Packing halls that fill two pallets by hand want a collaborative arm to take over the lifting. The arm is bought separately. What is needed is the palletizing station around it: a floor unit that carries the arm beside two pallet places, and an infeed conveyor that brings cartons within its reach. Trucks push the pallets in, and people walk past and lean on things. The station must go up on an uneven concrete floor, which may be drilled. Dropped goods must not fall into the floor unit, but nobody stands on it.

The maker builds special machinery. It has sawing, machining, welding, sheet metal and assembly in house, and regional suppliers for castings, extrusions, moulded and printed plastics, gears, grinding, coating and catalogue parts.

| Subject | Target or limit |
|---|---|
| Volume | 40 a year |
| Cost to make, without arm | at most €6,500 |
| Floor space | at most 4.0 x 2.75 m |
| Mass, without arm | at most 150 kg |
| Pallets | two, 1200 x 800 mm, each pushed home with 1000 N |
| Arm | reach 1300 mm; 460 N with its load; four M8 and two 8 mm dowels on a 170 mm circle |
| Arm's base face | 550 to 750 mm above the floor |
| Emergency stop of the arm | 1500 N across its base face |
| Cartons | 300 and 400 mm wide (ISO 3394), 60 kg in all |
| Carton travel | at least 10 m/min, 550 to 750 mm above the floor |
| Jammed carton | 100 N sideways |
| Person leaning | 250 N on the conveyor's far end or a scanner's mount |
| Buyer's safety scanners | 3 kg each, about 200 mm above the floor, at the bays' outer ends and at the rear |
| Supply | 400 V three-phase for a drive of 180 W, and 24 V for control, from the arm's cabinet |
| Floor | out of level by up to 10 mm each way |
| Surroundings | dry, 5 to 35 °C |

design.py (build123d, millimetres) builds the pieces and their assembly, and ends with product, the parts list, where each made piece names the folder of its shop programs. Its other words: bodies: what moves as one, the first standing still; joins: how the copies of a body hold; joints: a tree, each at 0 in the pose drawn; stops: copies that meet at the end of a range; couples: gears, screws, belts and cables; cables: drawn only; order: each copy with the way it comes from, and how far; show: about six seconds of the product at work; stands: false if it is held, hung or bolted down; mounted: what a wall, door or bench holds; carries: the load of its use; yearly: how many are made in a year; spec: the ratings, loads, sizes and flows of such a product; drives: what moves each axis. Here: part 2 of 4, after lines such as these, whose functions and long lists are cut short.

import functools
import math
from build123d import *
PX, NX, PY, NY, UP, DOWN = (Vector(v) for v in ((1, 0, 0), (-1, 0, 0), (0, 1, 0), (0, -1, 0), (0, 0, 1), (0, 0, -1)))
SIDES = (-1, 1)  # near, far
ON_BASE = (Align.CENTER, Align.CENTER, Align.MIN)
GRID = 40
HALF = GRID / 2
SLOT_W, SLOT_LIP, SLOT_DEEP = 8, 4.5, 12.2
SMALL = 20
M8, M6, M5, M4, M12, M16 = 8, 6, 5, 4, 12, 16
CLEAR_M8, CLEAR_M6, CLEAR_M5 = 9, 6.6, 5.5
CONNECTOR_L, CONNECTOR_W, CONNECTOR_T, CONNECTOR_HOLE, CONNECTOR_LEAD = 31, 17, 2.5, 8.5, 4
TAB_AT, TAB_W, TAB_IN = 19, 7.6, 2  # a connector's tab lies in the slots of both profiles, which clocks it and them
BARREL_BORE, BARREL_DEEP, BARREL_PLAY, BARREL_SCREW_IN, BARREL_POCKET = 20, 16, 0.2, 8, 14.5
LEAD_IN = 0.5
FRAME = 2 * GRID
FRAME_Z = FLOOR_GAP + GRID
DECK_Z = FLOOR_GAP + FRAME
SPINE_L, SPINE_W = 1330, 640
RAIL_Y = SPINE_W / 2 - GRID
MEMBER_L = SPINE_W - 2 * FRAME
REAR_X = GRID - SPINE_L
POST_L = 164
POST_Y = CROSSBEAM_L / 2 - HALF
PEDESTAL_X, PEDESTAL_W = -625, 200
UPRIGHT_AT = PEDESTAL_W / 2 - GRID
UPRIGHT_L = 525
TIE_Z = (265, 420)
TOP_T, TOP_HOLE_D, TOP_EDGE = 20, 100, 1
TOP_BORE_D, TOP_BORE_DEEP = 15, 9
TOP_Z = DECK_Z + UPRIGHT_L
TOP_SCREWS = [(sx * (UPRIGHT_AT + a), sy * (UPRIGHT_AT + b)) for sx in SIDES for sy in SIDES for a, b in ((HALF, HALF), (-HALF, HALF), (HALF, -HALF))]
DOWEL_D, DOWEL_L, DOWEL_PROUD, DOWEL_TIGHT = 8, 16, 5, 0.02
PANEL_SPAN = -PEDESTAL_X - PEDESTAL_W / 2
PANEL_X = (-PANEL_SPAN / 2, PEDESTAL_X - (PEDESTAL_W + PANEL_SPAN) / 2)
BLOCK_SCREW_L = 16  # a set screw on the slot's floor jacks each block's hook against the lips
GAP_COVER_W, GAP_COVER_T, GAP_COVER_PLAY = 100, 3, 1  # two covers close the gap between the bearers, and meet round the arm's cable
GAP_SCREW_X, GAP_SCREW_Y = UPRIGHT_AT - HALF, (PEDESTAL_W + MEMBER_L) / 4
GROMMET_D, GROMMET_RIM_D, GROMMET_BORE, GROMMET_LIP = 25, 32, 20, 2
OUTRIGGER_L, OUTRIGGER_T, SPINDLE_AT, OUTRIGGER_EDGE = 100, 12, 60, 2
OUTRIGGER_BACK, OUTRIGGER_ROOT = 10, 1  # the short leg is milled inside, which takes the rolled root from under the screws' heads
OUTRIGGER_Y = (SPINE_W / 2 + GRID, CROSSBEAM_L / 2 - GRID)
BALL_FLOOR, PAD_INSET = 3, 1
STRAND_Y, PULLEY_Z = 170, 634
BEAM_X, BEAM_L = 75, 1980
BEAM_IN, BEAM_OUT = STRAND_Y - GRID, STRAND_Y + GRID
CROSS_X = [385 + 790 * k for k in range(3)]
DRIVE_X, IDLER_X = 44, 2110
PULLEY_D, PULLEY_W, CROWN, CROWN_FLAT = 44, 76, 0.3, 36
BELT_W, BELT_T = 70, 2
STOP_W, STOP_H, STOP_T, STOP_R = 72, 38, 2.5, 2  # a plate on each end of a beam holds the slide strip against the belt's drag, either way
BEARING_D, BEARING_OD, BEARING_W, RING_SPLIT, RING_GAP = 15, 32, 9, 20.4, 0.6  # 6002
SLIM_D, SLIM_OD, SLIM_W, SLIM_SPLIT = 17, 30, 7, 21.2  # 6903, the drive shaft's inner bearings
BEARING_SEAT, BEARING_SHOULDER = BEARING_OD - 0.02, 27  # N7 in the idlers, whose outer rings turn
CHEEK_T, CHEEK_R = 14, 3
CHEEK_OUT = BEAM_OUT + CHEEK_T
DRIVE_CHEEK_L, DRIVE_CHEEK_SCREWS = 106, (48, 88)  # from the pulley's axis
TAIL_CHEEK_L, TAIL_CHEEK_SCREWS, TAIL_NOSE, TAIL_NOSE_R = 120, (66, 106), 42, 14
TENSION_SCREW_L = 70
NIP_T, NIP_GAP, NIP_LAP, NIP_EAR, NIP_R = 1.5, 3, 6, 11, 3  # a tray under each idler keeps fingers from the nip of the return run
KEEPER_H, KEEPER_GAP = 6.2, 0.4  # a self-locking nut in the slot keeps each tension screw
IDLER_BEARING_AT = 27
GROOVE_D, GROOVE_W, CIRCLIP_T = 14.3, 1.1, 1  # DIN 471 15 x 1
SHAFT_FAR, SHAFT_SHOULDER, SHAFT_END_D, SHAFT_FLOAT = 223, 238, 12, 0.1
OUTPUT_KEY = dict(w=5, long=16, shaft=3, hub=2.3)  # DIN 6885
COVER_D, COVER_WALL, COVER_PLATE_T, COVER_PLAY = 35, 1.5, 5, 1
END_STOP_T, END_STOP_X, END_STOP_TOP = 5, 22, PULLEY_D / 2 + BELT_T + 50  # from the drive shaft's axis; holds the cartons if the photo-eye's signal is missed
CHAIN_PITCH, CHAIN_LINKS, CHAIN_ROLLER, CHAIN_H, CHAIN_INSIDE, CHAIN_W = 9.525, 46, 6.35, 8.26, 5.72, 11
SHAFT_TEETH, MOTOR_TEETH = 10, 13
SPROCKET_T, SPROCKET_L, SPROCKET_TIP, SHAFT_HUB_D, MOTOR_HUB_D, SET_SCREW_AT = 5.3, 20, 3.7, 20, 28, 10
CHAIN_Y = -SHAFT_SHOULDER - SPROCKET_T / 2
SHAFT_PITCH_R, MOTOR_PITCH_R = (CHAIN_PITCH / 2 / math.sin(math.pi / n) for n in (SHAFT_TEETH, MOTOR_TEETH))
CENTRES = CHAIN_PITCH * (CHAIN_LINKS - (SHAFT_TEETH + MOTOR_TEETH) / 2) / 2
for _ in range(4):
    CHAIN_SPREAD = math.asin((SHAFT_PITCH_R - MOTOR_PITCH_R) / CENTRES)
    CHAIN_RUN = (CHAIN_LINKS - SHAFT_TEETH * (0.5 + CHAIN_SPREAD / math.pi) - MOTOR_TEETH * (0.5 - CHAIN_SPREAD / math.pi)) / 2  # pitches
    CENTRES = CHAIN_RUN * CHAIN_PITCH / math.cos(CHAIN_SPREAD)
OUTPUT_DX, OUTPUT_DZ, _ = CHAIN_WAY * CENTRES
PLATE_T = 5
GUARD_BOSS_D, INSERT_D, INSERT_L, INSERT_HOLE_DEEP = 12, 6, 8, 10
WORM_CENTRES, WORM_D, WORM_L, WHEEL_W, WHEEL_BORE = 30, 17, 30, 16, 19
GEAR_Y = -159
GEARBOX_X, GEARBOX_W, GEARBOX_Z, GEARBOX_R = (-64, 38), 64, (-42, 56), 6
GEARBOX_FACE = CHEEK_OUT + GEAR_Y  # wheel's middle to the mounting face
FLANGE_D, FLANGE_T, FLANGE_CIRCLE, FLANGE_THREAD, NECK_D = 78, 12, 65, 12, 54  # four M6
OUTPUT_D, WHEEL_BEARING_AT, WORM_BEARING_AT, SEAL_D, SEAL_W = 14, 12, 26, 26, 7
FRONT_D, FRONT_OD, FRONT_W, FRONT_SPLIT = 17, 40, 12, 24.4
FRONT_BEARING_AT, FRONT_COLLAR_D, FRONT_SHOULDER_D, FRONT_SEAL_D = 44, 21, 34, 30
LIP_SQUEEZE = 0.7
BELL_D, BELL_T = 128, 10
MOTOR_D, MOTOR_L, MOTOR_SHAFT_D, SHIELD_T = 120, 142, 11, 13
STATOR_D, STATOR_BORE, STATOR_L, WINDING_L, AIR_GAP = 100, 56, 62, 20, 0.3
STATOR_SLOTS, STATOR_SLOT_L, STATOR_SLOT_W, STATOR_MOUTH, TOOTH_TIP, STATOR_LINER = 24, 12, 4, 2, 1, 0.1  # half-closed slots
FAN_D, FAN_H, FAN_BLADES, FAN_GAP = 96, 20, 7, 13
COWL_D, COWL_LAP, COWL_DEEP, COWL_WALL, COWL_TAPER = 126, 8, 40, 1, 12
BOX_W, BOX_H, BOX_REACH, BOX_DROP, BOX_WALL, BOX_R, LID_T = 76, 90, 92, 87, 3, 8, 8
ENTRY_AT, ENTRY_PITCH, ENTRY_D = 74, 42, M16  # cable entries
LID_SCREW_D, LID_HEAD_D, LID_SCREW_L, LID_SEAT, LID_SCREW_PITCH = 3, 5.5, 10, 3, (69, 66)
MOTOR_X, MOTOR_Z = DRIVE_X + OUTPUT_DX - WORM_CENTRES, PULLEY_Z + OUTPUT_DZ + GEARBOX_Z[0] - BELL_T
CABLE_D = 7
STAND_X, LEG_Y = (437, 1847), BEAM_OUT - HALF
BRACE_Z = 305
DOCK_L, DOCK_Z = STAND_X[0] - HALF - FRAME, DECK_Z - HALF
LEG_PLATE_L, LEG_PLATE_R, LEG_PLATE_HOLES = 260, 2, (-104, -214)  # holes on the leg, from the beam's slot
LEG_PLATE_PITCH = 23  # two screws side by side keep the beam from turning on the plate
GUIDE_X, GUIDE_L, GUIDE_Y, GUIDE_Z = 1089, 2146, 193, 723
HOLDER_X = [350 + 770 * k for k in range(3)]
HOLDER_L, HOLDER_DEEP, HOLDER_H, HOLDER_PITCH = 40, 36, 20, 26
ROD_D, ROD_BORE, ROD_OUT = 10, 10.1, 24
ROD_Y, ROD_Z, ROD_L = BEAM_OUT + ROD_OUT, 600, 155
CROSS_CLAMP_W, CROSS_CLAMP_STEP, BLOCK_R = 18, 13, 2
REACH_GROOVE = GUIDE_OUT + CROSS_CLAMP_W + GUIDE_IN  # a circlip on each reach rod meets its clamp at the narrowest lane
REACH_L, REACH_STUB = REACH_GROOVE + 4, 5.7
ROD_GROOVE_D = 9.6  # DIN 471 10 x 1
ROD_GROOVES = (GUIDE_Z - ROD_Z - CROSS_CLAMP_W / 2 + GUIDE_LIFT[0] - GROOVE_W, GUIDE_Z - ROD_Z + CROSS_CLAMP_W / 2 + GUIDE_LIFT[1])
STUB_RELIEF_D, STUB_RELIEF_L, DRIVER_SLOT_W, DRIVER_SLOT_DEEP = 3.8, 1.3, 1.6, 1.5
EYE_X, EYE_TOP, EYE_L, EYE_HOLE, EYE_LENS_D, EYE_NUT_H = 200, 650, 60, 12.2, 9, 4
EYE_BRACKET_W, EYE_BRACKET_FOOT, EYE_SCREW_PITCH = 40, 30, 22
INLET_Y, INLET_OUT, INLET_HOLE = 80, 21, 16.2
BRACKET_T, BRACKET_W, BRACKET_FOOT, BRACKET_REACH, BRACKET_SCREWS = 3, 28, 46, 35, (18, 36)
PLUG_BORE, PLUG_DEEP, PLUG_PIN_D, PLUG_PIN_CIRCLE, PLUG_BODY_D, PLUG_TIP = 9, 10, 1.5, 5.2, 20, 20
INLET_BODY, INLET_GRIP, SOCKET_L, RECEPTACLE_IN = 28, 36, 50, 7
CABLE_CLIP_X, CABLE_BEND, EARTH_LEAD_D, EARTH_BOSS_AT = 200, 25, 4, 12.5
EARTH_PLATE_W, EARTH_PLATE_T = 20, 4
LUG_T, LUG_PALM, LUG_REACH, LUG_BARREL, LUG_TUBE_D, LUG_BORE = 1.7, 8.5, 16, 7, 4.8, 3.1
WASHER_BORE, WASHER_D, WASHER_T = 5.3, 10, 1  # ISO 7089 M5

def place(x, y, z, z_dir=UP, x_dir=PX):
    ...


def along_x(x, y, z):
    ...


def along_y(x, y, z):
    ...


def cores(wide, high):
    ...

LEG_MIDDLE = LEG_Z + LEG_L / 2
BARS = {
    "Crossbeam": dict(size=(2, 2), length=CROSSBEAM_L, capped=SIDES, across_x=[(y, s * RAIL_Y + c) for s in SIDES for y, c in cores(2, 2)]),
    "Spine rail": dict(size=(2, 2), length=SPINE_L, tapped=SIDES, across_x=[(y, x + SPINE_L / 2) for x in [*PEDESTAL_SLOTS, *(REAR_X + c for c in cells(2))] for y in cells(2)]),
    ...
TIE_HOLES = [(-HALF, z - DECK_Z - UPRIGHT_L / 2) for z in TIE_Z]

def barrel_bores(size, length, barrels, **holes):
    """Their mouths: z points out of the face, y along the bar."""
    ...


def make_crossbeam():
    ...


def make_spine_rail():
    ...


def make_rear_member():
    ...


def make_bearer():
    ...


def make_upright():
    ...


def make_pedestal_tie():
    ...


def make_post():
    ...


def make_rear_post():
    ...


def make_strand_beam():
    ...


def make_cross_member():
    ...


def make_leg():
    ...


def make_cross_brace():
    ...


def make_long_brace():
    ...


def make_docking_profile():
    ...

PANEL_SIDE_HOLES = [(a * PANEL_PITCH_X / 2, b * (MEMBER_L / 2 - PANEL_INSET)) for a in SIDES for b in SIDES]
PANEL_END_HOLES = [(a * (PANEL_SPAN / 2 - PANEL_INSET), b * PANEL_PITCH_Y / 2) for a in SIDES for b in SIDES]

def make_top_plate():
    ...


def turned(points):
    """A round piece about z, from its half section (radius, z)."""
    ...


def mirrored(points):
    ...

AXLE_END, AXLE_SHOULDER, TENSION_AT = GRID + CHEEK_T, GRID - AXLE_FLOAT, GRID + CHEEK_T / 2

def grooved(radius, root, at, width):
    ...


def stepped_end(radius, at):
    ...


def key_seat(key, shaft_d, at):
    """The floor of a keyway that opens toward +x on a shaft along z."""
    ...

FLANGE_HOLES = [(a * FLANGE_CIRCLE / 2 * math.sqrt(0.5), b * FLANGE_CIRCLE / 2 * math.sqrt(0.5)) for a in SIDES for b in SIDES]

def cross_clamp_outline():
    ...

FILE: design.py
def make_cross_clamp():
    """Slides on the upright rod along z; the reach rod slides in it from +y."""
    outline = cross_clamp_outline()
    with BuildPart() as clamp:
        extrude(outline, amount=CROSS_CLAMP_W / 2, both=True)
        with Locations((0, 0, CROSS_CLAMP_W / 2), along_y(CROSS_CLAMP_STEP, CROSS_CLAMP_W / 2, 0)):
            CounterSinkHole(ROD_BORE / 2, ROD_BORE / 2 + LEAD_IN, counter_sink_angle=90)
        with Locations(along_x(-CROSS_CLAMP_STEP, 0, 0), along_x(2 * CROSS_CLAMP_STEP, 0, 0)):
            Hole(M5 / 2, CROSS_CLAMP_STEP)
    return clamp.part


def make_upright_rod():
    r = ROD_D / 2
    return turned([(0, 0), (r - LEAD_IN, 0), (r, LEAD_IN), *[p for at in ROD_GROOVES for p in grooved(r, ROD_GROOVE_D / 2, at, GROOVE_W)], *stepped_end(r, ROD_L), (0, ROD_L)])


def make_reach_rod():
    """Its shoulder, at z = 0, clamps it to the rail's slot nut."""
    r, stub, neck = ROD_D / 2, M5 / 2, STUB_RELIEF_D / 2
    blank = turned([(0, -REACH_STUB), (stub - LEAD_IN, -REACH_STUB), (stub, LEAD_IN - REACH_STUB), (stub, -STUB_RELIEF_L), (neck, -STUB_RELIEF_L), (neck, 0), (r, 0),
                    *grooved(r, ROD_GROOVE_D / 2, REACH_GROOVE, GROOVE_W), *stepped_end(r, REACH_L), (0, REACH_L)])
    with BuildPart() as rod:
        add(blank)
        with Locations((0, 0, REACH_L)):
            Box(2 * ROD_D, DRIVER_SLOT_W, 2 * DRIVER_SLOT_DEEP, mode=Mode.SUBTRACT)
    return rod.part


INLET_BRACKET = dict(width=BRACKET_W, foot=BRACKET_FOOT, screws=[(x, 0) for x in BRACKET_SCREWS], hole=INLET_HOLE)
EYE_BRACKET = dict(width=EYE_BRACKET_W, foot=EYE_BRACKET_FOOT, screws=[(HALF, s * EYE_SCREW_PITCH / 2) for s in SIDES], hole=EYE_HOLE)


def angle_bracket(width, foot, screws, hole):
    """The foot lies on z = 0 and runs along +x; the flange stands at x = 0."""
    t = BRACKET_T
    with BuildPart() as bracket:
        with BuildSketch(Plane.XZ) as section:
            Polygon((0, 0), (foot, 0), (foot, t), (t, t), (t, BRACKET_REACH), (0, BRACKET_REACH), align=None)
            fillet(section.vertices().sort_by_distance((t, t, 0))[0], t)
            fillet(section.vertices().sort_by_distance((0, 0, 0))[0], 2 * t)
        extrude(amount=width / 2, both=True)
        with Locations(*screws):
            Hole(CLEAR_M5 / 2)
        with Locations(along_x(0, 0, INLET_OUT)):
            Hole(hole / 2)
    return bracket.part


def make_inlet_bracket():
    return angle_bracket(**INLET_BRACKET)


def make_eye_bracket():
    return angle_bracket(**EYE_BRACKET)


# ================================================================ bought: gearmotor, its inside
WHEEL_R = WORM_CENTRES - WORM_D / 2 - 0.1
WORM_TOP, WORM_FOOT = WORM_BEARING_AT + BEARING_W, GEARBOX_Z[0] - BELL_T + 4
OUTPUT_SHOULDER = SHAFT_SHOULDER + GEAR_Y
STATOR_TOP = -(MOTOR_L - STATOR_L) / 2
STATOR_SLOT_AT = STATOR_BORE / 2 + TOOTH_TIP + STATOR_SLOT_L / 2
FAN_TOP = -MOTOR_L - FAN_GAP
TERMINAL_X, STUD_PITCH, STUD_H = MOTOR_D / 2 + BOX_WALL, 14, 16
ENTRY_Z = ENTRY_PITCH / 2 - BOX_DROP
EARTH_CORE_Y, EARTH_STUD_H = 5, 8
BOARD_T, STAR_LINK_W, STAR_LINK_T = 6, 8, 1
LID_SCREWS = [(a * LID_SCREW_PITCH[0] / 2, b * LID_SCREW_PITCH[1] / 2) for a in SIDES for b in SIDES]
LEAD_Z = STATOR_TOP - STATOR_L - WINDING_L / 2


def make_gearbox_housing():
    """About the wheel's middle: the output runs along -y, the worm along z."""
    (x0, x1), (z0, z1), seat = GEARBOX_X, GEARBOX_Z, BEARING_OD / 2
    with BuildPart() as housing:
        with Locations(((x0 + x1) / 2, 0, (z0 + z1) / 2)):
            Box(x1 - x0, GEARBOX_W, z1 - z0)
        fillet(housing.edges(), GEARBOX_R)
        with Locations(along_y(0, -GEARBOX_FACE, 0)):
            Cylinder(FLANGE_D / 2, FLANGE_T + 2, align=ON_BASE)
            Cylinder(NECK_D / 2, GEARBOX_FACE + GEARBOX_W / 2 + 3, align=ON_BASE)
            with Locations(*FLANGE_HOLES):
                Hole(M6 / 2, FLANGE_THREAD)
            Hole(FRONT_SEAL_D / 2, GEARBOX_FACE)
            Hole(SEAL_D / 2, GEARBOX_FACE + GEARBOX_W / 2 - 3)
        with Locations(along_y(0, -FRONT_BEARING_AT, 0)):
            Hole(FRONT_SHOULDER_D / 2, FRONT_W)
            Cylinder(FRONT_OD / 2, FRONT_W, align=(Align.CENTER, Align.CENTER, Align.MAX), mode=Mode.SUBTRACT)
        with Locations((-WORM_CENTRES, 0, z0 - BELL_T)):
            Cylinder(BELL_D / 2, BELL_T, align=ON_BASE)
            Hole(SEAL_D / 2, BELL_T - z0 + WORM_TOP + 3)
        with Locations(along_y(0, 0, 0)):
            Hole(WHEEL_R + 4, WHEEL_BEARING_AT)
            Cylinder(seat, WHEEL_BEARING_AT + BEARING_W, align=ON_BASE, mode=Mode.SUBTRACT)
        with Locations(*[(-WORM_CENTRES, 0, s * (WORM_BEARING_AT + BEARING_W / 2)) for s in SIDES]):
            Hole(seat, BEARING_W / 2)
    return housing.part


def make_worm():
    r, seat = WORM_D / 2, BEARING_D / 2
    return turned([(0, WORM_TOP), (seat, WORM_TOP), (seat, WORM_L / 2), (r, WORM_L / 2), (r, -WORM_L / 2), (seat, -WORM_L / 2), (seat, WORM_FOOT),
                   (MOTOR_SHAFT_D / 2, WORM_FOOT), (MOTOR_SHAFT_D / 2, -WORM_BEARING_AT), (0, -WORM_BEARING_AT)])


def make_worm_wheel():
    return turned(mirrored([(WHEEL_R, WHEEL_W / 2 - 2), (WHEEL_R - 2, WHEEL_W / 2), (WHEEL_BORE / 2, WHEEL_W / 2)]))


def make_output_shaft():
    seat, hub, collar, front, back = BEARING_D / 2, WHEEL_BORE / 2, FRONT_COLLAR_D / 2, FRONT_D / 2, -WHEEL_BEARING_AT - BEARING_W
    blank = turned([(0, back), (seat, back), (seat, -WHEEL_BEARING_AT), (hub, -WHEEL_BEARING_AT), (hub, WHEEL_W / 2), (collar, WHEEL_W / 2),
                    (collar, FRONT_BEARING_AT), (front, FRONT_BEARING_AT), (front, OUTPUT_SHOULDER),
                    (OUTPUT_D / 2, OUTPUT_SHOULDER), *stepped_end(OUTPUT_D / 2, OUTPUT_SHOULDER + SPROCKET_L), (0, OUTPUT_SHOULDER + SPROCKET_L)])
    with BuildPart() as shaft:
        add(blank)
        with BuildSketch(key_seat(OUTPUT_KEY, OUTPUT_D, OUTPUT_SHOULDER + SPROCKET_L / 2)):
            SlotOverall(OUTPUT_KEY["long"], OUTPUT_KEY["w"])
        extrude(amount=OUTPUT_KEY["w"], mode=Mode.SUBTRACT)
    return shaft.part


def lip_seal(shaft, outside):
    r, land = outside / 2, shaft / 2
    return turned([(r, 0), (r, SEAL_W), (land + 1, SEAL_W), (land - LIP_SQUEEZE, 2), (land + 1.5, 1), (land + 2, SEAL_W - 1.5), (r - 1.5, SEAL_W - 1.5), (r - 1.5, 0)])


def make_motor_housing():
    """Its flange lies on z = 0; the terminal box faces +x."""
    r, bore, seat, hole = MOTOR_D / 2, STATOR_D / 2, BEARING_OD / 2, BEARING_SHOULDER / 2
    shield = [(hole, 0), (hole, BEARING_W - SHIELD_T), (seat, BEARING_W - SHIELD_T), (seat, -SHIELD_T), (bore, -SHIELD_T)]
    shell = turned([(BELL_D / 2, 0), *shield, *[(x, -MOTOR_L - z) for x, z in shield[::-1]], (r, -MOTOR_L), (r, -2 * BELL_T), (BELL_D / 2, -BELL_T)])
    with BuildPart() as housing:
        add(shell)
        with BuildSketch(Plane.YZ.offset(bore + 1)):
            with Locations((0, -BOX_DROP)):
                RectangleRounded(BOX_W, BOX_H, BOX_R)
        extrude(amount=BOX_REACH - bore - 1)
        with BuildSketch(Plane.YZ.offset(TERMINAL_X)):
            with Locations((0, -BOX_DROP)):
                RectangleRounded(BOX_W - 4 * BOX_WALL, BOX_H - 2 * BOX_WALL, BOX_R - BOX_WALL)
        extrude(amount=BOX_REACH, mode=Mode.SUBTRACT)
        with Locations(*[along_y(ENTRY_AT, y * BOX_W / 2, z * ENTRY_PITCH / 2 - BOX_DROP) for y, z in ((-1, -1), (-1, 1), (1, 1))]):
            Hole(ENTRY_D / 2, 3 * BOX_WALL)
        with Locations(*[along_x(BOX_REACH, y, z - BOX_DROP) for y, z in LID_SCREWS]):
            Hole(LID_SCREW_D / 2, LID_SCREW_L)
        with Locations(along_x(r, 0, LEAD_Z)):
            Hole(CABLE_D / 2 + 1, r - bore + 1)  # for the winding's leads
        with Locations(along_x(TERMINAL_X, EARTH_CORE_Y, ENTRY_Z + STUD_PITCH)):
            Cylinder(M4 / 2, EARTH_STUD_H, align=ON_BASE)  # earth stud
        with Locations((0, 0, -MOTOR_L)):
            with PolarLocations(r, 4, 45):
                Cylinder((COWL_D - MOTOR_D) / 2 - COWL_WALL, COWL_LAP, align=ON_BASE)  # lugs for the cowl
    return housing.part


def make_motor_stator():
    with BuildPart() as stator:
        with BuildSketch(Plane.XY.offset(STATOR_TOP)):
            Circle(STATOR_D / 2)
            Circle(STATOR_BORE / 2, mode=Mode.SUBTRACT)
            with PolarLocations(STATOR_SLOT_AT, STATOR_SLOTS):
                SlotOverall(STATOR_SLOT_L, STATOR_SLOT_W, mode=Mode.SUBTRACT)
                Rectangle(STATOR_SLOT_L, STATOR_MOUTH, align=(Align.MAX, Align.CENTER), mode=Mode.SUBTRACT)
        extrude(amount=-STATOR_L)
    return stator.part


def make_motor_winding():
    with BuildPart() as winding:
        with BuildSketch(Plane.XZ):
            with Locations(*[(STATOR_BORE / 2 + 9, z) for z in (STATOR_TOP + WINDING_L / 2, STATOR_TOP - STATOR_L - WINDING_L / 2)]):
                RectangleRounded(15, WINDING_L, 3)
        revolve(axis=Axis.Z)
        with BuildSketch(Plane.XY.offset(STATOR_TOP + 2)):
            with PolarLocations(STATOR_SLOT_AT, STATOR_SLOTS):
                SlotOverall(STATOR_SLOT_L - 2 * STATOR_LINER, STATOR_SLOT_W - 2 * STATOR_LINER)
        extrude(amount=-STATOR_L - 4)
    return winding.part


def make_motor_rotor():
    end, seat, collar, cage = MOTOR_SHAFT_D / 2, BEARING_D / 2, WHEEL_BORE / 2, STATOR_BORE / 2 - AIR_GAP
    tip, low = BELL_T - GEARBOX_Z[0] - WORM_BEARING_AT - 1, STATOR_TOP - STATOR_L
    return turned([(0, tip), (end, tip), (end, 0), (seat, 0), (seat, -SHIELD_T), (collar, -SHIELD_T), (collar, STATOR_TOP), (cage, STATOR_TOP), (cage, low), (collar, low),
                   (collar, SHIELD_T - MOTOR_L), (seat, SHIELD_T - MOTOR_L), (seat, FAN_TOP - FAN_H), (0, FAN_TOP - FAN_H)])


def make_motor_fan():
    with BuildPart() as fan:
        with BuildSketch(Plane.XY.offset(FAN_TOP)):
            Circle(BEARING_D)
            with PolarLocations(FAN_D / 4, FAN_BLADES):
                Rectangle(FAN_D / 2, 2)
        extrude(amount=-FAN_H)
        with BuildSketch(Plane.XY.offset(FAN_TOP)):
            Circle(FAN_D / 2 + 1)
        extrude(amount=-2)
        Hole(BEARING_D / 2, 2 * MOTOR_L)
    return fan.part


def make_fan_cowl():
    r, t, top, low = COWL_D / 2, COWL_WALL, COWL_LAP - MOTOR_L, -MOTOR_L - COWL_DEEP
    shell = turned([(0, low), (r - COWL_TAPER / 2, low), (r, low + COWL_TAPER), (r, top), (r - t, top), (r - t, low + COWL_TAPER), (r - COWL_TAPER / 2 - t, low + t), (0, low + t)])
    with BuildPart() as cowl:
        add(shell)
        with BuildSketch(Plane.XY.offset(low)):
            for ring in (48, 40, 32, 24):
                Circle(ring + 2.5)
                Circle(ring - 2.5, mode=Mode.SUBTRACT)
            with PolarLocations(0, 3):
                Rectangle(COWL_D, 4, mode=Mode.SUBTRACT)
        extrude(amount=t, mode=Mode.SUBTRACT)  # air grille
    return cowl.part


def make_terminal_lid():
    with BuildPart() as lid:
        with BuildSketch():
            RectangleRounded(BOX_W, BOX_H, BOX_R)
        extrude(amount=LID_T)
        fillet(lid.edges().group_by(Axis.Z)[-1], LID_T - 2)
        with BuildSketch():
            RectangleRounded(BOX_W - 6 * BOX_WALL, BOX_H - 4 * BOX_WALL, BOX_R - BOX_WALL)
        extrude(amount=LID_T - BOX_WALL, mode=Mode.SUBTRACT)
        with Locations(*[(x, y, LID_T) for x, y in LID_SCREWS]):
            CounterBoreHole(LID_SCREW_D / 2 + 0.2, LID_HEAD_D / 2 + LEAD_IN, LID_T - LID_SEAT)
    return lid.part


def make_terminal_board():
    """IEC 60034-8: U1, V1 and W1 in the upper row; a brass link over W2, U2 and V2 makes the star for 400 V."""
    with BuildPart() as board:
        Box(40, 26, BOARD_T, align=ON_BASE)
        with GridLocations(STUD_PITCH, STUD_PITCH, 3, 2):
            Cylinder(M4 / 2, STUD_H, align=ON_BASE)
        with BuildSketch(Plane.XY.offset(BOARD_T)):
            with Locations((0, -STUD_PITCH / 2)):
                SlotCenterToCenter(2 * STUD_PITCH, STAR_LINK_W)
        extrude(amount=STAR_LINK_T)
    return board.part


def make_entry_plug():
    return turned([(0, -2 * BOX_WALL), (ENTRY_D / 2, -2 * BOX_WALL), (ENTRY_D / 2, 0), (ENTRY_D / 2 + 2, 0), (ENTRY_D / 2 + 2, 2), (ENTRY_D / 2 + 1, 3), (0, 3)])


# ================================================================ bought: standard parts
def hexagon(flats, high, bore):
    with BuildPart() as nut:
        with BuildSketch():
            RegularPolygon(flats / 2, 6, major_radius=False)
            Circle(bore / 2, mode=Mode.SUBTRACT)
        extrude(amount=high)
    return nut.part


def make_keeper_nut():
    """ISO 7040 M5."""
    body, collar = hexagon(8, 4.7, M5), ring(M5, 7.5, KEEPER_H)
    with BuildPart() as nut:
        add([body, collar])
    return nut.part


def socketed(blank, top, flats, deep):
    with BuildPart() as screw:
        add(blank)
        with BuildSketch(Plane.XY.offset(top)):
            RegularPolygon(flats / 2, 6, major_radius=False)
        extrude(amount=-deep, mode=Mode.SUBTRACT)
    return screw.part


def shank(d, length):
    return [(0, -length), (d / 2 - LEAD_IN, -length), (d / 2, LEAD_IN - length), (d / 2, 0)]


def cap_screw(d, length):
    """ISO 4762."""
    head, flats = {3: (LID_HEAD_D, 2.5), 4: (7, 3), 5: (8.5, 4), 6: (10, 5), 8: (13, 6)}[d]
    return socketed(turned([*shank(d, length), (head / 2, 0), *stepped_end(head / 2, d), (0, d)]), d, flats, d / 2)


def make_tension_screw():
    """ISO 4017."""
    head, stem = hexagon(8, 3.5, M5), turned([*shank(M5, TENSION_SCREW_L), (M5 / 2, 3.5), (0, 3.5)])
    with BuildPart() as screw:
        add([head, stem])
    return screw.part


def button_screw(d, length):
    """ISO 7380."""
    head, high, flats = {5: (9.5, 2.75, 3), 6: (10.5, 3.3, 4), 8: (14, 4.4, 5)}[d]
    with BuildPart() as blank:
        with BuildSketch(Plane.XZ):
            with BuildLine():
                Polyline((0.22 * head, high), (0, high), *shank(d, length), (head / 2, 0), (head / 2, 0.15 * high))
                RadiusArc((head / 2, 0.15 * high), (0.22 * head, high), -0.55 * head)
            make_face()
        revolve(axis=Axis.Z)
    return socketed(blank.part, high, flats, 0.6 * high)


def set_screw(d, length):
    """ISO 4026."""
    return socketed(turned([*shank(d, length), (0, 0)]), 0, d / 2, 0.4 * length)


def slot_nut(thread, long=22, wide=13.5, thick=6.4, edge=4, neck=7.8, rib=1.2, end=8, ball=3.5, out=1.3):
    """Its shoulders bear under the lips on z = 0; the slot runs along x."""
    half = [(neck / 2, rib), (neck / 2, 0), (wide / 2, 0), (wide / 2, -edge), (wide / 2 - thick + edge, -thick)]
    with BuildPart() as nut:
        with BuildSketch(Plane.YZ.offset(-end)):
            Polygon(*[(-y, z) for y, z in half], *half[::-1], align=None)
        extrude(amount=long)
        with Locations((long - end - ball / 2 - 0.6, 0, ball / 2 - thick - out)):
            Sphere(ball / 2)
        Hole(thread / 2)
    return nut.part


def make_small_slot_nut():
    return slot_nut(M5, long=11.5, wide=8, thick=3.7, edge=2.4, neck=4.8, rib=0.8, end=4, ball=2, out=0.8)


def make_connector_plate():
    """Bears under the lips on z = 0; the slot runs along x."""
    with BuildPart() as plate:
        with BuildSketch() as outline:
            with Locations((TAB_AT, 0)):
                Rectangle(CONNECTOR_L, CONNECTOR_W, align=(Align.MAX, Align.CENTER))
            chamfer(outline.vertices(), CONNECTOR_LEAD)
            Circle(CONNECTOR_HOLE / 2, mode=Mode.SUBTRACT)
        extrude(amount=CONNECTOR_T)
        with BuildSketch():
            with Locations((TAB_AT, 0)):
                RectangleRounded(CONNECTOR_T, TAB_W, 1, align=(Align.MAX, Align.CENTER))
        extrude(amount=-SLOT_LIP - TAB_IN)
        chamfer(plate.edges().group_by(Axis.Z)[0], LEAD_IN)
    return plate.part


def make_barrel():
    """Lies in its bore below z = 0; the screw's head bears on y = 0."""
    with BuildPart() as barrel:
        with BuildSketch(Plane.XY.offset(-BARREL_DEEP)):
            Circle((BARREL_BORE - BARREL_PLAY) / 2)
        extrude(amount=BARREL_DEEP - LEAD_IN)
        chamfer(barrel.edges().sort_by(Axis.Z)[0], LEAD_IN)
        Box(BARREL_POCKET, BARREL_BORE, 2 * BARREL_DEEP, align=(Align.CENTER, Align.MIN, Align.CENTER), mode=Mode.SUBTRACT)
        with Locations(along_y(0, 0, -BARREL_SCREW_IN)):
            Hole(CONNECTOR_HOLE / 2)
    return barrel.part


def ring(bore, outside, high):
    return turned([(bore / 2, 0), (outside / 2, 0), (outside / 2, high), (bore / 2, high)])


def make_insert():
    return turned([(M5 / 2, 0), (M5 / 2, -INSERT_L), (INSERT_D / 2, -INSERT_L), (INSERT_D / 2, 0)])


def bearing_rings(bore, split, outside, width):
    return ring(bore, split, width), ring(split + RING_GAP, outside, width)


def circlip(groove, lug, back, hole, wide, gap):
    """DIN 471, sprung into its groove; the gap lies toward -y."""
    inner, across = groove / 2, (gap + wide) / 2
    down = math.sqrt((inner + lug - hole) ** 2 - across**2)
    with BuildPart() as clip:
        with BuildSketch() as flat:
            with Locations((0, 0.2 * back)):
                Circle(inner + 0.8 * back)
            with Locations(*[(s * across, -0.6 * inner) for s in SIDES]):
                Rectangle(wide, inner + lug, align=(Align.CENTER, Align.MAX))
            Circle(inner + lug, mode=Mode.INTERSECT)
            Circle(inner, mode=Mode.SUBTRACT)
            Rectangle(gap, inner + 2 * lug, align=(Align.CENTER, Align.MAX), mode=Mode.SUBTRACT)
            fillet(flat.vertices(), 0.15 * back)
            with Locations(*[(s * across, -down) for s in SIDES]):
                Circle(hole / 2, mode=Mode.SUBTRACT)  # for the pliers
        extrude(amount=CIRCLIP_T)
    return clip.part


def make_circlip():
    return circlip(GROOVE_D, lug=3.6, back=2.2, hole=1.7, wide=3.4, gap=3.3)


def make_rod_circlip():
    return circlip(ROD_GROOVE_D, lug=3.3, back=1.8, hole=1.5, wide=3, gap=2.4)


def dowel(d):
    """ISO 2338."""
    return turned([(0, 0), (d / 2 - LEAD_IN, 0), (d / 2, LEAD_IN), *stepped_end(d / 2, DOWEL_L), (0, DOWEL_L)])


def parallel_key(w, long, **depths):
    with BuildPart() as key:
        with BuildSketch():
            SlotOverall(long, w)
        extrude(amount=w)
        chamfer(key.edges().group_by(Axis.Z)[0] + key.edges().group_by(Axis.Z)[-1], 0.3)
    return key.part


def foot_stud(thread, stud, high, flats, hexagon, ball, pad, **base):
    """The floor lies on z = 0."""
    centre = pad + BALL_FLOOR + ball / 2
    with BuildPart() as spindle:
        with Locations((0, 0, high)):
            Cylinder(thread / 2, stud, align=ON_BASE)
        chamfer(spindle.edges().sort_by(Axis.Z)[-1], 2 * LEAD_IN)
        with BuildSketch(Plane.XY.offset(high)):
            RegularPolygon(flats / 2, 6, major_radius=False)
        extrude(amount=-hexagon)
        with Locations((0, 0, centre)):
            Sphere(ball / 2)
            Cylinder(0.3 * ball, high - hexagon - centre, align=ON_BASE)
    return spindle.part


def foot_base(base, rim, land, ball, socket, pad, **stud):
    blank = turned([(0, pad), (base / 2, pad), (base / 2, rim), (0.38 * base, land), (0.95 * ball, land), (0.7 * ball, socket), (0, socket)])
    with BuildPart() as plate:
        add(blank)
        if pad:
            Cylinder(base / 2 - PAD_INSET, pad, align=ON_BASE)
        with Locations((0, 0, pad + BALL_FLOOR + ball / 2)):
            Sphere(ball / 2 + 0.02, mode=Mode.SUBTRACT)
    return plate.part


def make_belt():
    with BuildPart() as belt:
        with BuildSketch():
            SlotCenterToCenter(IDLER_X - DRIVE_X, PULLEY_D + 2 * BELT_T)
            SlotCenterToCenter(IDLER_X - DRIVE_X, PULLEY_D, mode=Mode.SUBTRACT)
        extrude(amount=BELT_W / 2, both=True)
    return belt.part


def sprocket(teeth, pitch_r, bore, hub, key, screw):
    """The teeth are centred on z = 0; a gap and the keyway point along +x, the set screw along +y."""
    tip, root, t = pitch_r + SPROCKET_TIP / 2, pitch_r - CHAIN_H / 2 + 1, SPROCKET_T / 2
    blank = turned([(bore / 2, -t), (root, -t), (tip, 1 - t), (tip, t - 1), (root, t), (hub / 2, t), (hub / 2, SPROCKET_L - t), (bore / 2, SPROCKET_L - t)])
    seat = CHAIN_ROLLER / 2 + 0.05
    with BuildPart() as wheel:
        add(blank)
        with BuildSketch():
            with PolarLocations(pitch_r, teeth):
                Circle(seat)
                Polygon((-0.42 * seat, 0.9 * seat), (-0.42 * seat, -0.9 * seat), (seat, -1.6 * seat), (seat, 1.6 * seat), align=None)
        extrude(amount=t, both=True, mode=Mode.SUBTRACT)
        Box(bore / 2 + key["hub"], key["w"], 2 * SPROCKET_L, align=(Align.MIN, Align.CENTER, Align.CENTER), mode=Mode.SUBTRACT)
        with Locations(along_y(0, hub / 2, SET_SCREW_AT)):
            Hole(screw / 2, hub / 2)
    return wheel.part


def chain_pins():
    """Clockwise from the top of the shaft's sprocket, which lies at the origin; the gearmotor's lies on +x."""
    spread, wrap = math.degrees(CHAIN_SPREAD), MOTOR_TEETH * (0.5 - CHAIN_SPREAD / math.pi)
    far, pins = Vector(CENTRES, 0), []
    for s in range(CHAIN_LINKS):
        if s < CHAIN_RUN:
            pins.append(Vector(s * CHAIN_PITCH, SHAFT_PITCH_R).rotate(Axis.Z, -spread))
        elif s < CHAIN_RUN + wrap:
            pins.append(far + Vector(0, MOTOR_PITCH_R).rotate(Axis.Z, -spread - (s - CHAIN_RUN) * 360 / MOTOR_TEETH))
        elif s < 2 * CHAIN_RUN + wrap:
            pins.append(far + Vector((CHAIN_RUN + wrap - s) * CHAIN_PITCH, -MOTOR_PITCH_R).rotate(Axis.Z, spread))
        else:
            pins.append(Vector(0, -SHAFT_PITCH_R).rotate(Axis.Z, spread - (s - 2 * CHAIN_RUN - wrap) * 360 / SHAFT_TEETH))
    return pins


def make_chain():
    pins = chain_pins()
    links = [Location((p + q) / 2, math.degrees(math.atan2(q.Y - p.Y, q.X - p.X))) for p, q in zip(pins, pins[1:] + pins[:1])]
    plate = (CHAIN_W - CHAIN_INSIDE) / 4
    with BuildPart() as chain:
        with Locations(*pins):
            Cylinder(CHAIN_ROLLER / 2, CHAIN_W + 2 * LEAD_IN)
        for layer in (0, 1):
            with BuildSketch(*[Plane.XY.offset(s * (CHAIN_INSIDE / 2 + (layer + 0.5) * plate)) for s in SIDES]):
                with Locations(*links[layer::2]):
                    SlotCenterToCenter(CHAIN_PITCH, CHAIN_H)
            extrude(amount=plate / 2 - 0.05, both=True)
    return chain.part


def with_pins(blank, tip):
    """Sinks the four pins of an M12 plug into the end of a piece that faces -z."""
    with BuildPart() as plug:
        add(blank)
        with Locations((0, 0, tip)):
            Hole(PLUG_BORE / 2, PLUG_DEEP)
        with BuildSketch(Plane.XY.offset(tip + PLUG_DEEP)):
            with PolarLocations(PLUG_PIN_CIRCLE / 2, 4):
                Circle(PLUG_PIN_D / 2)
        extrude(amount=2 - PLUG_DEEP)
    return plug.part


def make_signal_inlet():
    """Its flange bears on z = 0; the cabinet's lead comes from -z, the station's cable from +z."""
    bore, thread, body, neck = CABLE_D / 2, ENTRY_D / 2, PLUG_BODY_D / 2, PLUG_DEEP + 1 - PLUG_TIP
    return with_pins(turned([(0, -PLUG_TIP), (M12 / 2, -PLUG_TIP), (M12 / 2, neck), (thread, neck), (thread, 0), (body, 0), (body, INLET_BODY), (CABLE_D, INLET_GRIP),
                             (bore, INLET_GRIP), (bore, PLUG_DEEP), (0, PLUG_DEEP)]), -PLUG_TIP)


def make_power_inlet():
    """With a terminal for the frame's earth lead."""
    plug = make_signal_inlet()
    with BuildPart() as inlet:
        add(plug)
        with Locations((EARTH_BOSS_AT, 0, INLET_BODY)):
            Cylinder(EARTH_LEAD_D, INLET_BODY - PLUG_DEEP, align=(Align.CENTER, Align.CENTER, Align.MAX))
            Hole(EARTH_LEAD_D / 2, PLUG_DEEP)
    return inlet.part


def make_motor_receptacle():
    """Its hexagon bears on z = 0, and its thread goes up into the terminal box."""
    stem = turned([(0, -PLUG_TIP), (M12 / 2, -PLUG_TIP), (M12 / 2, 0), (ENTRY_D / 2, 0), (ENTRY_D / 2, RECEPTACLE_IN), (0, RECEPTACLE_IN)])
    with BuildPart() as body:
        add(stem)
        with BuildSketch():
            RegularPolygon(19 / 2, 6, major_radius=False)
        extrude(amount=-RECEPTACLE_IN)
    return with_pins(body.part, -PLUG_TIP)

def make_cable_socket():
    """Screws onto a plug whose tip lies on z = 0; its cable leaves toward -z."""
    nose, body, bore, lap = PLUG_BORE / 2 - 0.1, PLUG_BODY_D / 2, CABLE_D / 2, PLUG_DEEP - 1
    blank = turned([(0, lap), (nose, lap), (nose, 0), (M12 / 2, 0), (M12 / 2, lap), (body - 1, lap), (body, lap - 1), (body, PLUG_DEEP - SOCKET_L), (CABLE_D, -SOCKET_L),
                    (bore, -SOCKET_L), (bore, -PLUG_TIP), (0, -PLUG_TIP)])
    with BuildPart() as socket:
        add(blank)
        with Locations((0, 0, lap)):
            with PolarLocations(PLUG_PIN_CIRCLE / 2, 4):
                Hole(PLUG_PIN_D / 2, lap)
    return socket.part


def make_photo_eye():
    """A threaded barrel, with its plug on z = 0 and its lens at the top."""
    r, lens = M12 / 2, EYE_LENS_D / 2
    return with_pins(turned([(0, 0), (r, 0), *stepped_end(r, EYE_L), (lens, EYE_L), (lens, EYE_L - LEAD_IN), (0, EYE_L - LEAD_IN)]), 0)


P_CLIP_D = 7  # diameter of the cable, pipe or hose that it holds
P_CLIP_W = 12  # width of the steel band
P_CLIP_T = 0.8  # thickness of the band
P_CLIP_LINER = 1.5  # thickness of the rubber under the band
P_CLIP_BEND = 1.5  # inner radius of the upper leg's bend
P_CLIP_HOLE = 5.3  # screw hole
P_CLIP_HX = 12.0  # from the bundle's axis to the screw
P_CLIP_END = 18.0  # from the bundle's axis to the legs' end
P_CLIP_RUN = 4.36  # straight rubber on the lower leg
P_CLIP_ARC = 278  # how far the rubber goes round the loop
P_CLIP_WIDE = 14.4  # width over the rubber


def make_p_clip_band():
    r, b = P_CLIP_D / 2 + P_CLIP_LINER + P_CLIP_T / 2, P_CLIP_BEND + P_CLIP_T / 2  # to the middle of the band: the loop, the upper leg's bend
    zl, zu = r + P_CLIP_T / 2, 1.5 * P_CLIP_T + 0.2
    fall = math.asin((zl - zu - b) / (r + b))
    xb = (r + b) * math.cos(fall)
    deg = math.degrees(fall)
    with BuildPart() as band:
        with BuildLine(Plane.XZ) as path:
            Line((P_CLIP_END, P_CLIP_T / 2), (0, P_CLIP_T / 2))
            CenterArc((0, zl), r, -90, -270 - deg)
            CenterArc((xb, zu + b), b, 180 - deg, 90 + deg)
            Line((xb, zu), (P_CLIP_END, zu))
        with BuildSketch(Plane(origin=(P_CLIP_END, 0, P_CLIP_T / 2), x_dir=(0, 1, 0), z_dir=(-1, 0, 0))):
            Rectangle(P_CLIP_W, P_CLIP_T)
        sweep(path=path.line)
        with Locations((P_CLIP_HX, 0)):
            Cylinder(P_CLIP_HOLE / 2, 10, mode=Mode.SUBTRACT)
        fillet(band.edges().filter_by(Axis.Z).group_by(Axis.X)[-1], 0.4 * P_CLIP_W)  # the legs' rounded ends
    return band.part


def make_p_clip_liner():
    r = P_CLIP_D / 2 + P_CLIP_LINER  # the band's inside
    zl = r + P_CLIP_T
    with BuildPart() as liner:
        with BuildSketch(Plane.YZ) as channel:  # a channel that grips the band's edges
            with Locations((0, (P_CLIP_T + P_CLIP_LINER - 0.8) / 2)):
                Rectangle(P_CLIP_WIDE, P_CLIP_T + P_CLIP_LINER + 0.8)
            with Locations((0, P_CLIP_T / 2)):
                Rectangle(P_CLIP_W + 0.1, P_CLIP_T + 0.1, mode=Mode.SUBTRACT)
            with Locations((0, -0.5)):
                Rectangle(P_CLIP_W - 4, 1.2, mode=Mode.SUBTRACT)
        extrude(amount=P_CLIP_RUN)
        revolve(channel.sketch, axis=Axis((0, 0, zl), (0, 1, 0)), revolution_arc=P_CLIP_ARC)
        split(bisect_by=Plane.XY)  # the screw presses the lips flat on the face below
    return liner.part


def make_cable_grommet():
    """The covers' lower face lies on z = 0; the membrane is cut to the arm's cable."""
    hole, rim, bore, top = GROMMET_D / 2, GROMMET_RIM_D / 2, GROMMET_BORE / 2, GAP_COVER_T + GROMMET_LIP
    return turned([(0, 1), (bore, 1), (bore, -GROMMET_LIP), (rim, -GROMMET_LIP), (rim, 0), (hole, 0), (hole, GAP_COVER_T), (rim, GAP_COVER_T), (rim, top), (bore, top), (bore, 2), (0, 2)])


def make_earth_plate():
    """Bridges the slot."""
    with BuildPart() as plate:
        with BuildSketch():
            RectangleRounded(EARTH_PLATE_W, EARTH_PLATE_W, BLOCK_R)
            Circle(CLEAR_M5 / 2, mode=Mode.SUBTRACT)
        extrude(amount=EARTH_PLATE_T)
    return plate.part


def make_earth_lug():
    with BuildPart() as lug:
        with BuildSketch():
            Circle(LUG_PALM / 2)
            Rectangle(LUG_REACH - LUG_BARREL + 1, LUG_TUBE_D - 1, align=(Align.MIN, Align.CENTER))
            Circle(WASHER_BORE / 2, mode=Mode.SUBTRACT)
        extrude(amount=LUG_T)
        with Locations(along_x(LUG_REACH, 0, LUG_TUBE_D / 2)):
            Cylinder(LUG_TUBE_D / 2, LUG_BARREL, align=(Align.CENTER, Align.CENTER, Align.MAX))
            Hole(LUG_BORE / 2, LUG_BARREL - 1)
    return lug.part


# ================================================================ where things sit
def every(table):
    return [spot for group in table.values() for spot in group]


def names(piece, table, *groups):
    """The copies of a piece that belong to these groups of its table."""
    owners = [key for key, group in table.items() for _ in group]
    return [f"{piece}-{n + 1}" for n, key in enumerate(owners) if key in groups]


def copies(piece, count):
    return [f"{piece}-{n + 1}" for n in range(count)]


def lifted(seats, height):
    return [seat * Pos(0, 0, height) for seat in seats]


def toward(side):
    return PY * side


def end_connectors(bar, spec, end, slot):
    """A seat at each core of a bar's end: z points into the slot that takes it, x along that slot to the bar's nearest face."""
    out, middle = Plane(bar).z_dir * end, (bar * Pos(0, 0, end * spec["length"] / 2)).position
    spots = [(bar * Pos(x, y, end * spec["length"] / 2)).position for x, y in cores(*spec["size"])]
    return [place(*spot, out, -slot if (spot - middle).dot(slot) < -1 else slot) for spot in spots]


BAR_PLACES = {
    "Crossbeam": [along_y(GRID, 0, FRAME_Z)],
    "Spine rail": [along_x(-SPINE_L / 2, s * RAIL_Y, FRAME_Z) for s in SIDES],
    "Rear member": [along_y(REAR_X, 0, FRAME_Z)],
    "Bearer": [along_y(PEDESTAL_X + s * UPRIGHT_AT, 0, FRAME_Z) for s in SIDES],
    "Upright": [place(PEDESTAL_X + a * UPRIGHT_AT, s * UPRIGHT_AT, DECK_Z + UPRIGHT_L / 2, UP, NX * s) for a in SIDES for s in SIDES],
    "Pedestal tie": [along_x(PEDESTAL_X, 0, z) for z in TIE_Z],
    "Post": [place(GRID, s * POST_Y, DECK_Z + POST_L / 2) for s in SIDES],
    "Rear post": [place(REAR_X - HALF, 0, DECK_Z + POST_L / 2, UP, PY)],
    "Strand beam": [along_x(BEAM_X + BEAM_L / 2, s * STRAND_Y, PULLEY_Z) for s in SIDES],
    "Cross member": [along_y(x, 0, PULLEY_Z) for x in CROSS_X],
    "Leg": [place(x, s * LEG_Y, LEG_MIDDLE) for x in STAND_X for s in SIDES],
    "Cross brace": [place(x, 0, BRACE_Z, PY, UP) for x in STAND_X],
    "Long brace": [along_x(sum(STAND_X) / 2, 0, BRACE_Z - HALF)],
    "Docking profile": [place(FRAME + DOCK_L / 2, s * LEG_Y, DOCK_Z, NX, NY) for s in SIDES],
}
# the ends that carry connectors, and the way of the slot that they slide into
BUTT_ENDS = {"Spine rail": {1: PY}, "Rear member": {-1: PX, 1: PX}, "Bearer": {-1: PX, 1: PX},
             "Cross member": {-1: PX, 1: PX}, "Cross brace": {-1: UP, 1: UP}, "Long brace": {-1: PY, 1: PY}}
CONNECTORS = {(f"{bar}-{n + 1}", end): end_connectors(spot, BARS[bar], end, slot)
              for bar, ends in BUTT_ENDS.items() for n, spot in enumerate(BAR_PLACES[bar]) for end, slot in ends.items()}
BARRELS = {f"{bar}-{n + 1}": [spot * bore for bore in barrel_bores(**spec)] for bar, spec in BARS.items() if "barrels" in spec for n, spot in enumerate(BAR_PLACES[bar])}
BARREL_SCREWS = {copy: [barrel * along_y(0, 0, -BARREL_SCREW_IN) for barrel in barrels] for copy, barrels in BARRELS.items()}
DOCKS = copies("Docking profile", 2)
DOCK_CONNECTORS = {copy: end_connectors(spot, BARS["Docking profile"], 1, toward(-s)) for copy, spot, s in zip(DOCKS, BAR_PLACES["Docking profile"], SIDES)}

OUTRIGGERS = [*[(FRAME, s * y, PX, PX) for s in SIDES for y in OUTRIGGER_Y], *[(-SPINE_L, s * RAIL_Y, NX, toward(-s)) for s in SIDES]]  # x, y, its way, its clamp's way
SPINDLES = [(x + out.X * SPINDLE_AT, y) for x, y, out, _ in OUTRIGGERS]
STAND_FEET = [(x, s * LEG_Y) for x in STAND_X for s in SIDES]
STRAND_FACES = [(s, k, s * STRAND_Y + k * s * GRID) for s in SIDES for k in (-1, 1)]  # side, inner or outer face, its y
HOLDERS = [(s, x) for s in SIDES for x in HOLDER_X]

# seats of screws on a profile's face: z points out of the face, x along the slot
M8_SEATS = {
    **{("outrigger", s): [place(FRAME, s * y + a, FRAME_Z + b, PX, PY * (a / HALF)) for y in OUTRIGGER_Y for a, b in cores(2, 2)] for s in SIDES},
    **{("plate on leg", s): [place(x, s * BEAM_OUT, PULLEY_Z + z, toward(s), UP) for x in STAND_X for z in LEG_PLATE_HOLES] for s in SIDES},
    **{("plate on beam", s): [place(x + a * LEG_PLATE_PITCH / 2, s * BEAM_OUT, PULLEY_Z, toward(s), NX) for x in STAND_X for a in SIDES] for s in SIDES},
    **{("plate on crossbeam", s): [place(FRAME - HALF, s * LEG_Y, DECK_Z, UP, PY)] for s in SIDES},
    **{("plate on dock's top", s): [place(FRAME + HALF, s * LEG_Y, DECK_Z)] for s in SIDES},
    **{("plate on dock's side", s): [place(STAND_X[0] - GRID, s * (LEG_Y - HALF), DOCK_Z, toward(-s), NX)] for s in SIDES},
    **{("plate on leg's foot", s): [place(STAND_X[0], s * (LEG_Y - HALF), DOCK_Z, toward(-s), UP)] for s in SIDES},
    **{("under", copy): [place(x, y, DECK_Z, UP, NY * math.copysign(1, y)) for x, y, _ in (seat.position for seat in seats)] for copy, seats in BARREL_SCREWS.items() if copy not in DOCKS},
    **{("under", copy): [place(STAND_X[0] - HALF, y, z, NX, UP) for _, y, z in (seat.position for seat in BARREL_SCREWS[copy])] for copy in DOCKS},
    **{("drive cheek", s, k): [place(DRIVE_X + x, y, PULLEY_Z, toward(s * k)) for x in DRIVE_CHEEK_SCREWS] for s, k, y in STRAND_FACES},
    **{("tail cheek", s, k): [place(IDLER_X - x, y, PULLEY_Z, toward(s * k), NX) for x in TAIL_CHEEK_SCREWS] for s, k, y in STRAND_FACES},
}
M6_SEATS = {n: [spot * place(x, GRID, z, NY) for x, z in TIE_HOLES] for n, spot in enumerate(BAR_PLACES["Upright"])}
M5_SEATS = {
    **{("holder", s): [place(x + a * HOLDER_PITCH / 2, s * BEAM_OUT, PULLEY_Z, toward(s)) for x in HOLDER_X for a in SIDES] for s in SIDES},
    **{("bracket", s): [place(FRAME, s * (INLET_Y + y), FRAME_Z - HALF, PX, toward(s * a)) for y, a in zip(BRACKET_SCREWS, SIDES)] for s in SIDES},
    **{("cable clip", s): [place(CABLE_CLIP_X, s * (LEG_Y - HALF), DOCK_Z, toward(-s))] for s in SIDES},
    ("eye", -1): [place(EYE_X + a * EYE_SCREW_PITCH / 2, -BEAM_IN, PULLEY_Z, PY, PX * a) for a in SIDES],
    ("earth", 1): [place(FRAME, 0, FRAME_Z - HALF, PX, PY)],
    **{("gap", a, s): [place(PEDESTAL_X + a * GAP_SCREW_X, s * GAP_SCREW_Y, DECK_Z, UP, toward(s))] for a in SIDES for s in SIDES},
}
OUTRIGGER_SCREWS = {s: lifted(M8_SEATS["outrigger", s], OUTRIGGER_BACK) for s in SIDES}
END_SCREWS = {
    "top plate": [place(PEDESTAL_X + x, y, TOP_Z + TOP_T - TOP_BORE_DEEP) for x, y in TOP_SCREWS],
    "outrigger": [place(-SPINE_L - OUTRIGGER_BACK, s * RAIL_Y + a, FRAME_Z + b, NX, PY) for s in SIDES for a, b in cores(2, 2)],
}
PLATE_SCREWS = {key: lifted(seats, PLATE_T) for key, seats in M8_SEATS.items() if "plate" in key[0]}
DOCKING_PLATES = {**{("crossbeam", s): [place(FRAME, s * LEG_Y, DECK_Z)] for s in SIDES},
                  **{("leg", s): [place(STAND_X[0] - HALF, s * (LEG_Y - HALF), DOCK_Z, toward(-s))] for s in SIDES}}
CHEEK_SCREWS = {**{("tail cheek", s, k): lifted(M8_SEATS["tail cheek", s, k], CHEEK_T + NIP_T) for s, k, _ in STRAND_FACES},
                ("drive cheek", 1, 1): lifted(M8_SEATS["drive cheek", 1, 1], CHEEK_T)}
COVER_SCREWS = {s: lifted(M8_SEATS["drive cheek", s, -1], CHEEK_T + COVER_PLATE_T + END_STOP_T) for s in SIDES}
STRIP_STOPS = {a: [place(BEAM_X + (1 + a) * BEAM_L / 2, s * STRAND_Y, PULLEY_Z, PX * a, PY) for s in SIDES] for a in SIDES}
STOP_SCREWS = {a: [stop * Pos(x, y, STOP_T) for stop in stops for x, y in cores(2, 1)] for a, stops in STRIP_STOPS.items()}
MOTOR_PLATE_SCREWS = lifted(M8_SEATS["drive cheek", -1, 1], CHEEK_T + PLATE_T)
UNDER_SMALL_SCREW = {"bracket": BRACKET_T, "eye": BRACKET_T, "cable clip": 2 * P_CLIP_T + 0.2, "gap": GAP_COVER_T}
SMALL_SCREWS = {key: lifted(seats, UNDER_SMALL_SCREW[key[0]]) for key, seats in M5_SEATS.items() if key[0] in UNDER_SMALL_SCREW}
HOLDER_SCREWS = {s: lifted(M5_SEATS["holder", s], HOLDER_DEEP) for s in SIDES}

PANEL_BLOCKS = {}
for n, middle in enumerate(PANEL_X):
    PANEL_BLOCKS["sides", n] = [place(middle + x, math.copysign(MEMBER_L / 2, y), DECK_Z - HALF, PX * -math.copysign(1, y), PY * -math.copysign(1, y)) for x, y in PANEL_SIDE_HOLES]
    for a in SIDES:
        PANEL_BLOCKS["end", n, a] = [place(middle + a * PANEL_SPAN / 2, y, DECK_Z - HALF, PY * a, PX * -a) for x, y in PANEL_END_HOLES if x * a > 0]
BLOCK_SCREWS = {key: [block * along_x(BLOCK_SCREW_L - SLOT_DEEP, 0, 0) for block in spots] for key, spots in PANEL_BLOCKS.items()}
PANEL_SCREWS = [place(middle + x, y, DECK_Z) for middle in PANEL_X for x, y in PANEL_SIDE_HOLES + PANEL_END_HOLES]

CHAIN_PLACE = place(DRIVE_X, CHAIN_Y, PULLEY_Z, NY, Vector(OUTPUT_DX, 0, OUTPUT_DZ))
SHAFT_SPROCKET = CHAIN_PLACE * Rot(0, 0, 90 - math.degrees(CHAIN_SPREAD))
MOTOR_SPROCKET = CHAIN_PLACE * Pos(CENTRES, 0) * Rot(0, 0, 90 - math.degrees(CHAIN_SPREAD) + CHAIN_RUN * 360 / MOTOR_TEETH)
SHAFT = SHAFT_SPROCKET * Pos(0, 0, CHAIN_Y)
OUTPUT = MOTOR_SPROCKET * Pos(0, 0, CHAIN_Y - GEAR_Y)
GEARBOX = place(DRIVE_X + OUTPUT_DX, GEAR_Y, PULLEY_Z + OUTPUT_DZ)
WORM = GEARBOX * Pos(-WORM_CENTRES, 0, 0)
MOTOR = place(MOTOR_X, GEAR_Y, MOTOR_Z)
MOTOR_PLATE = place(DRIVE_X, -CHEEK_OUT, PULLEY_Z, NY)
IDLERS = [place(IDLER_X, s * STRAND_Y, PULLEY_Z, PY) for s in SIDES]
BEARINGS = {
    **{("drive", s): [place(DRIVE_X, s * BEAM_OUT, PULLEY_Z, toward(s))] for s in SIDES},
    **{("idler", s, k): [place(IDLER_X, s * STRAND_Y + k * IDLER_BEARING_AT, PULLEY_Z, toward(k))] for s in SIDES for k in SIDES},
}
SLIM_BEARINGS = [place(DRIVE_X, s * BEAM_IN, PULLEY_Z, toward(-s)) for s in SIDES]
FRONT_BEARING = OUTPUT * Pos(0, 0, FRONT_BEARING_AT)
GEARMOTOR_BEARINGS = {
    "output": lifted([OUTPUT], -WHEEL_BEARING_AT - BEARING_W),
    "rotor": [*lifted([WORM], WORM_BEARING_AT), *lifted([WORM], -WORM_TOP), *lifted([MOTOR], -SHIELD_T), *lifted([MOTOR], SHIELD_T - MOTOR_L - BEARING_W)],
}
CIRCLIPS = {**{("drive", s): lifted(BEARINGS["drive", s], BEARING_W + SHAFT_FLOAT) for s in SIDES}, **{("idler", s, k): lifted(BEARINGS["idler", s, k], BEARING_W) for s in SIDES for k in SIDES}}
TENSION_SCREWS = {s: [place(IDLER_X + TAIL_NOSE, s * STRAND_Y + k * TENSION_AT, PULLEY_Z, PX, PY) for k in SIDES] for s in SIDES}

SET_SCREW_L = 8
REACH_RODS = {s: [place(x + CROSS_CLAMP_STEP, s * (GUIDE_Y + SMALL / 2), GUIDE_Z, toward(s)) for x in HOLDER_X] for s in SIDES}
SET_SCREWS = {
    **{("holder", s): [place(x, s * (ROD_Y + ROD_D / 2 + SET_SCREW_L), PULLEY_Z, toward(s)) for x in HOLDER_X] for s in SIDES},
    **{("height", s): [place(x - ROD_D / 2 - SET_SCREW_L, s * ROD_Y, GUIDE_Z, NX, PY) for x in HOLDER_X] for s in SIDES},
    **{("width", s): [place(x + CROSS_CLAMP_STEP + ROD_D / 2 + SET_SCREW_L, s * ROD_Y, GUIDE_Z, PX, PY) for x in HOLDER_X] for s in SIDES},
    "sprocket": [MOTOR_SPROCKET * along_y(0, OUTPUT_D / 2 + SET_SCREW_L, SET_SCREW_AT)],
}
ROD_CIRCLIPS = {
    **{(end, s): [place(x, s * ROD_Y, ROD_Z + z, UP, NX * s) for x in HOLDER_X]
       for end, z in (("low", ROD_GROOVES[0] + GROOVE_W - CIRCLIP_T), ("high", ROD_GROOVES[1])) for s in SIDES},
    **{("reach", s): [rod * Pos(0, 0, REACH_GROOVE) * Rot(0, 0, 90 + 90 * s) for rod in REACH_RODS[s]] for s in SIDES},
}
RECEPTACLE = MOTOR * place(ENTRY_AT, BOX_W / 2, ENTRY_Z, NY)
EYE_FOOT = place(EYE_X, -BEAM_IN, PULLEY_Z - HALF, PY, UP)
EYE = place(EYE_X, INLET_OUT - BEAM_IN, EYE_TOP - EYE_L)
EYE_NUTS = [EYE_FOOT * along_x(x, 0, INLET_OUT) for x in (BRACKET_T, -EYE_NUT_H)]
SOCKETS = {-1: EYE, 1: RECEPTACLE * Pos(0, 0, -PLUG_TIP)}
CABLE_CLIPS = {s: place(CABLE_CLIP_X, s * (LEG_Y - HALF), DOCK_Z + P_CLIP_HX, toward(-s), DOWN) for s in SIDES}
INLETS = {s: place(FRAME + INLET_OUT, s * INLET_Y, FRAME_Z - HALF, toward(-s), NX) for s in SIDES}
EARTH = M5_SEATS["earth", 1][0]

if __name__ == "__main__":
    bars = {"Crossbeam": make_crossbeam(), "Spine rail": make_spine_rail(), "Rear member": make_rear_member(), "Bearer": make_bearer(), "Upright": make_upright(),
            "Pedestal tie": make_pedestal_tie(), "Post": make_post(), "Rear post": make_rear_post(), "Strand beam": make_strand_beam(), "Cross member": make_cross_member(),
            "Leg": make_leg(), "Cross brace": make_cross_brace(), "Long brace": make_long_brace(), "Docking profile": make_docking_profile()}

    def at(spots, piece):
        return [spot * piece for spot in spots]

    def bar(name):
        return at(BAR_PLACES[name], bars[name])

    inner_ring, outer_ring = bearing_rings(BEARING_D, RING_SPLIT, BEARING_OD, BEARING_W)
    slim_inner, slim_outer = bearing_rings(SLIM_D, SLIM_SPLIT, SLIM_OD, SLIM_W)
    front_inner, front_outer = bearing_rings(FRONT_D, FRONT_SPLIT, FRONT_OD, FRONT_W)
    assembly = Compound(children=[
        *bar("Crossbeam"),  # Crossbeam
        *bar("Spine rail"),  # Spine rail
        *bar("Rear member"),  # Rear member
        *bar("Bearer"),  # Bearer
        *bar("Upright"),  # Upright
        *bar("Pedestal tie"),  # Pedestal tie
        *bar("Post"),  # Post
        *bar("Rear post"),  # Rear post
        *bar("Strand beam"),  # Strand beam
        *bar("Cross member"),  # Cross member
        *bar("Leg"),  # Leg
        *bar("Cross brace"),  # Cross brace
        *bar("Long brace"),  # Long brace
        *bar("Docking profile"),  # Docking profile
        *at(lifted(every(CONNECTORS | DOCK_CONNECTORS), SLOT_LIP), make_connector_plate()),  # Connector plate
        *at(lifted(every(CONNECTORS), SLOT_LIP + CONNECTOR_T), button_screw(M8, 20)),  # Connector screw
        *at(every(BARRELS), make_barrel()),  # Barrel
        *at(every(BARREL_SCREWS), button_screw(M8, 50)),  # Barrel screw
        place(PEDESTAL_X, 0, TOP_Z) * make_top_plate(),  # Top plate-1
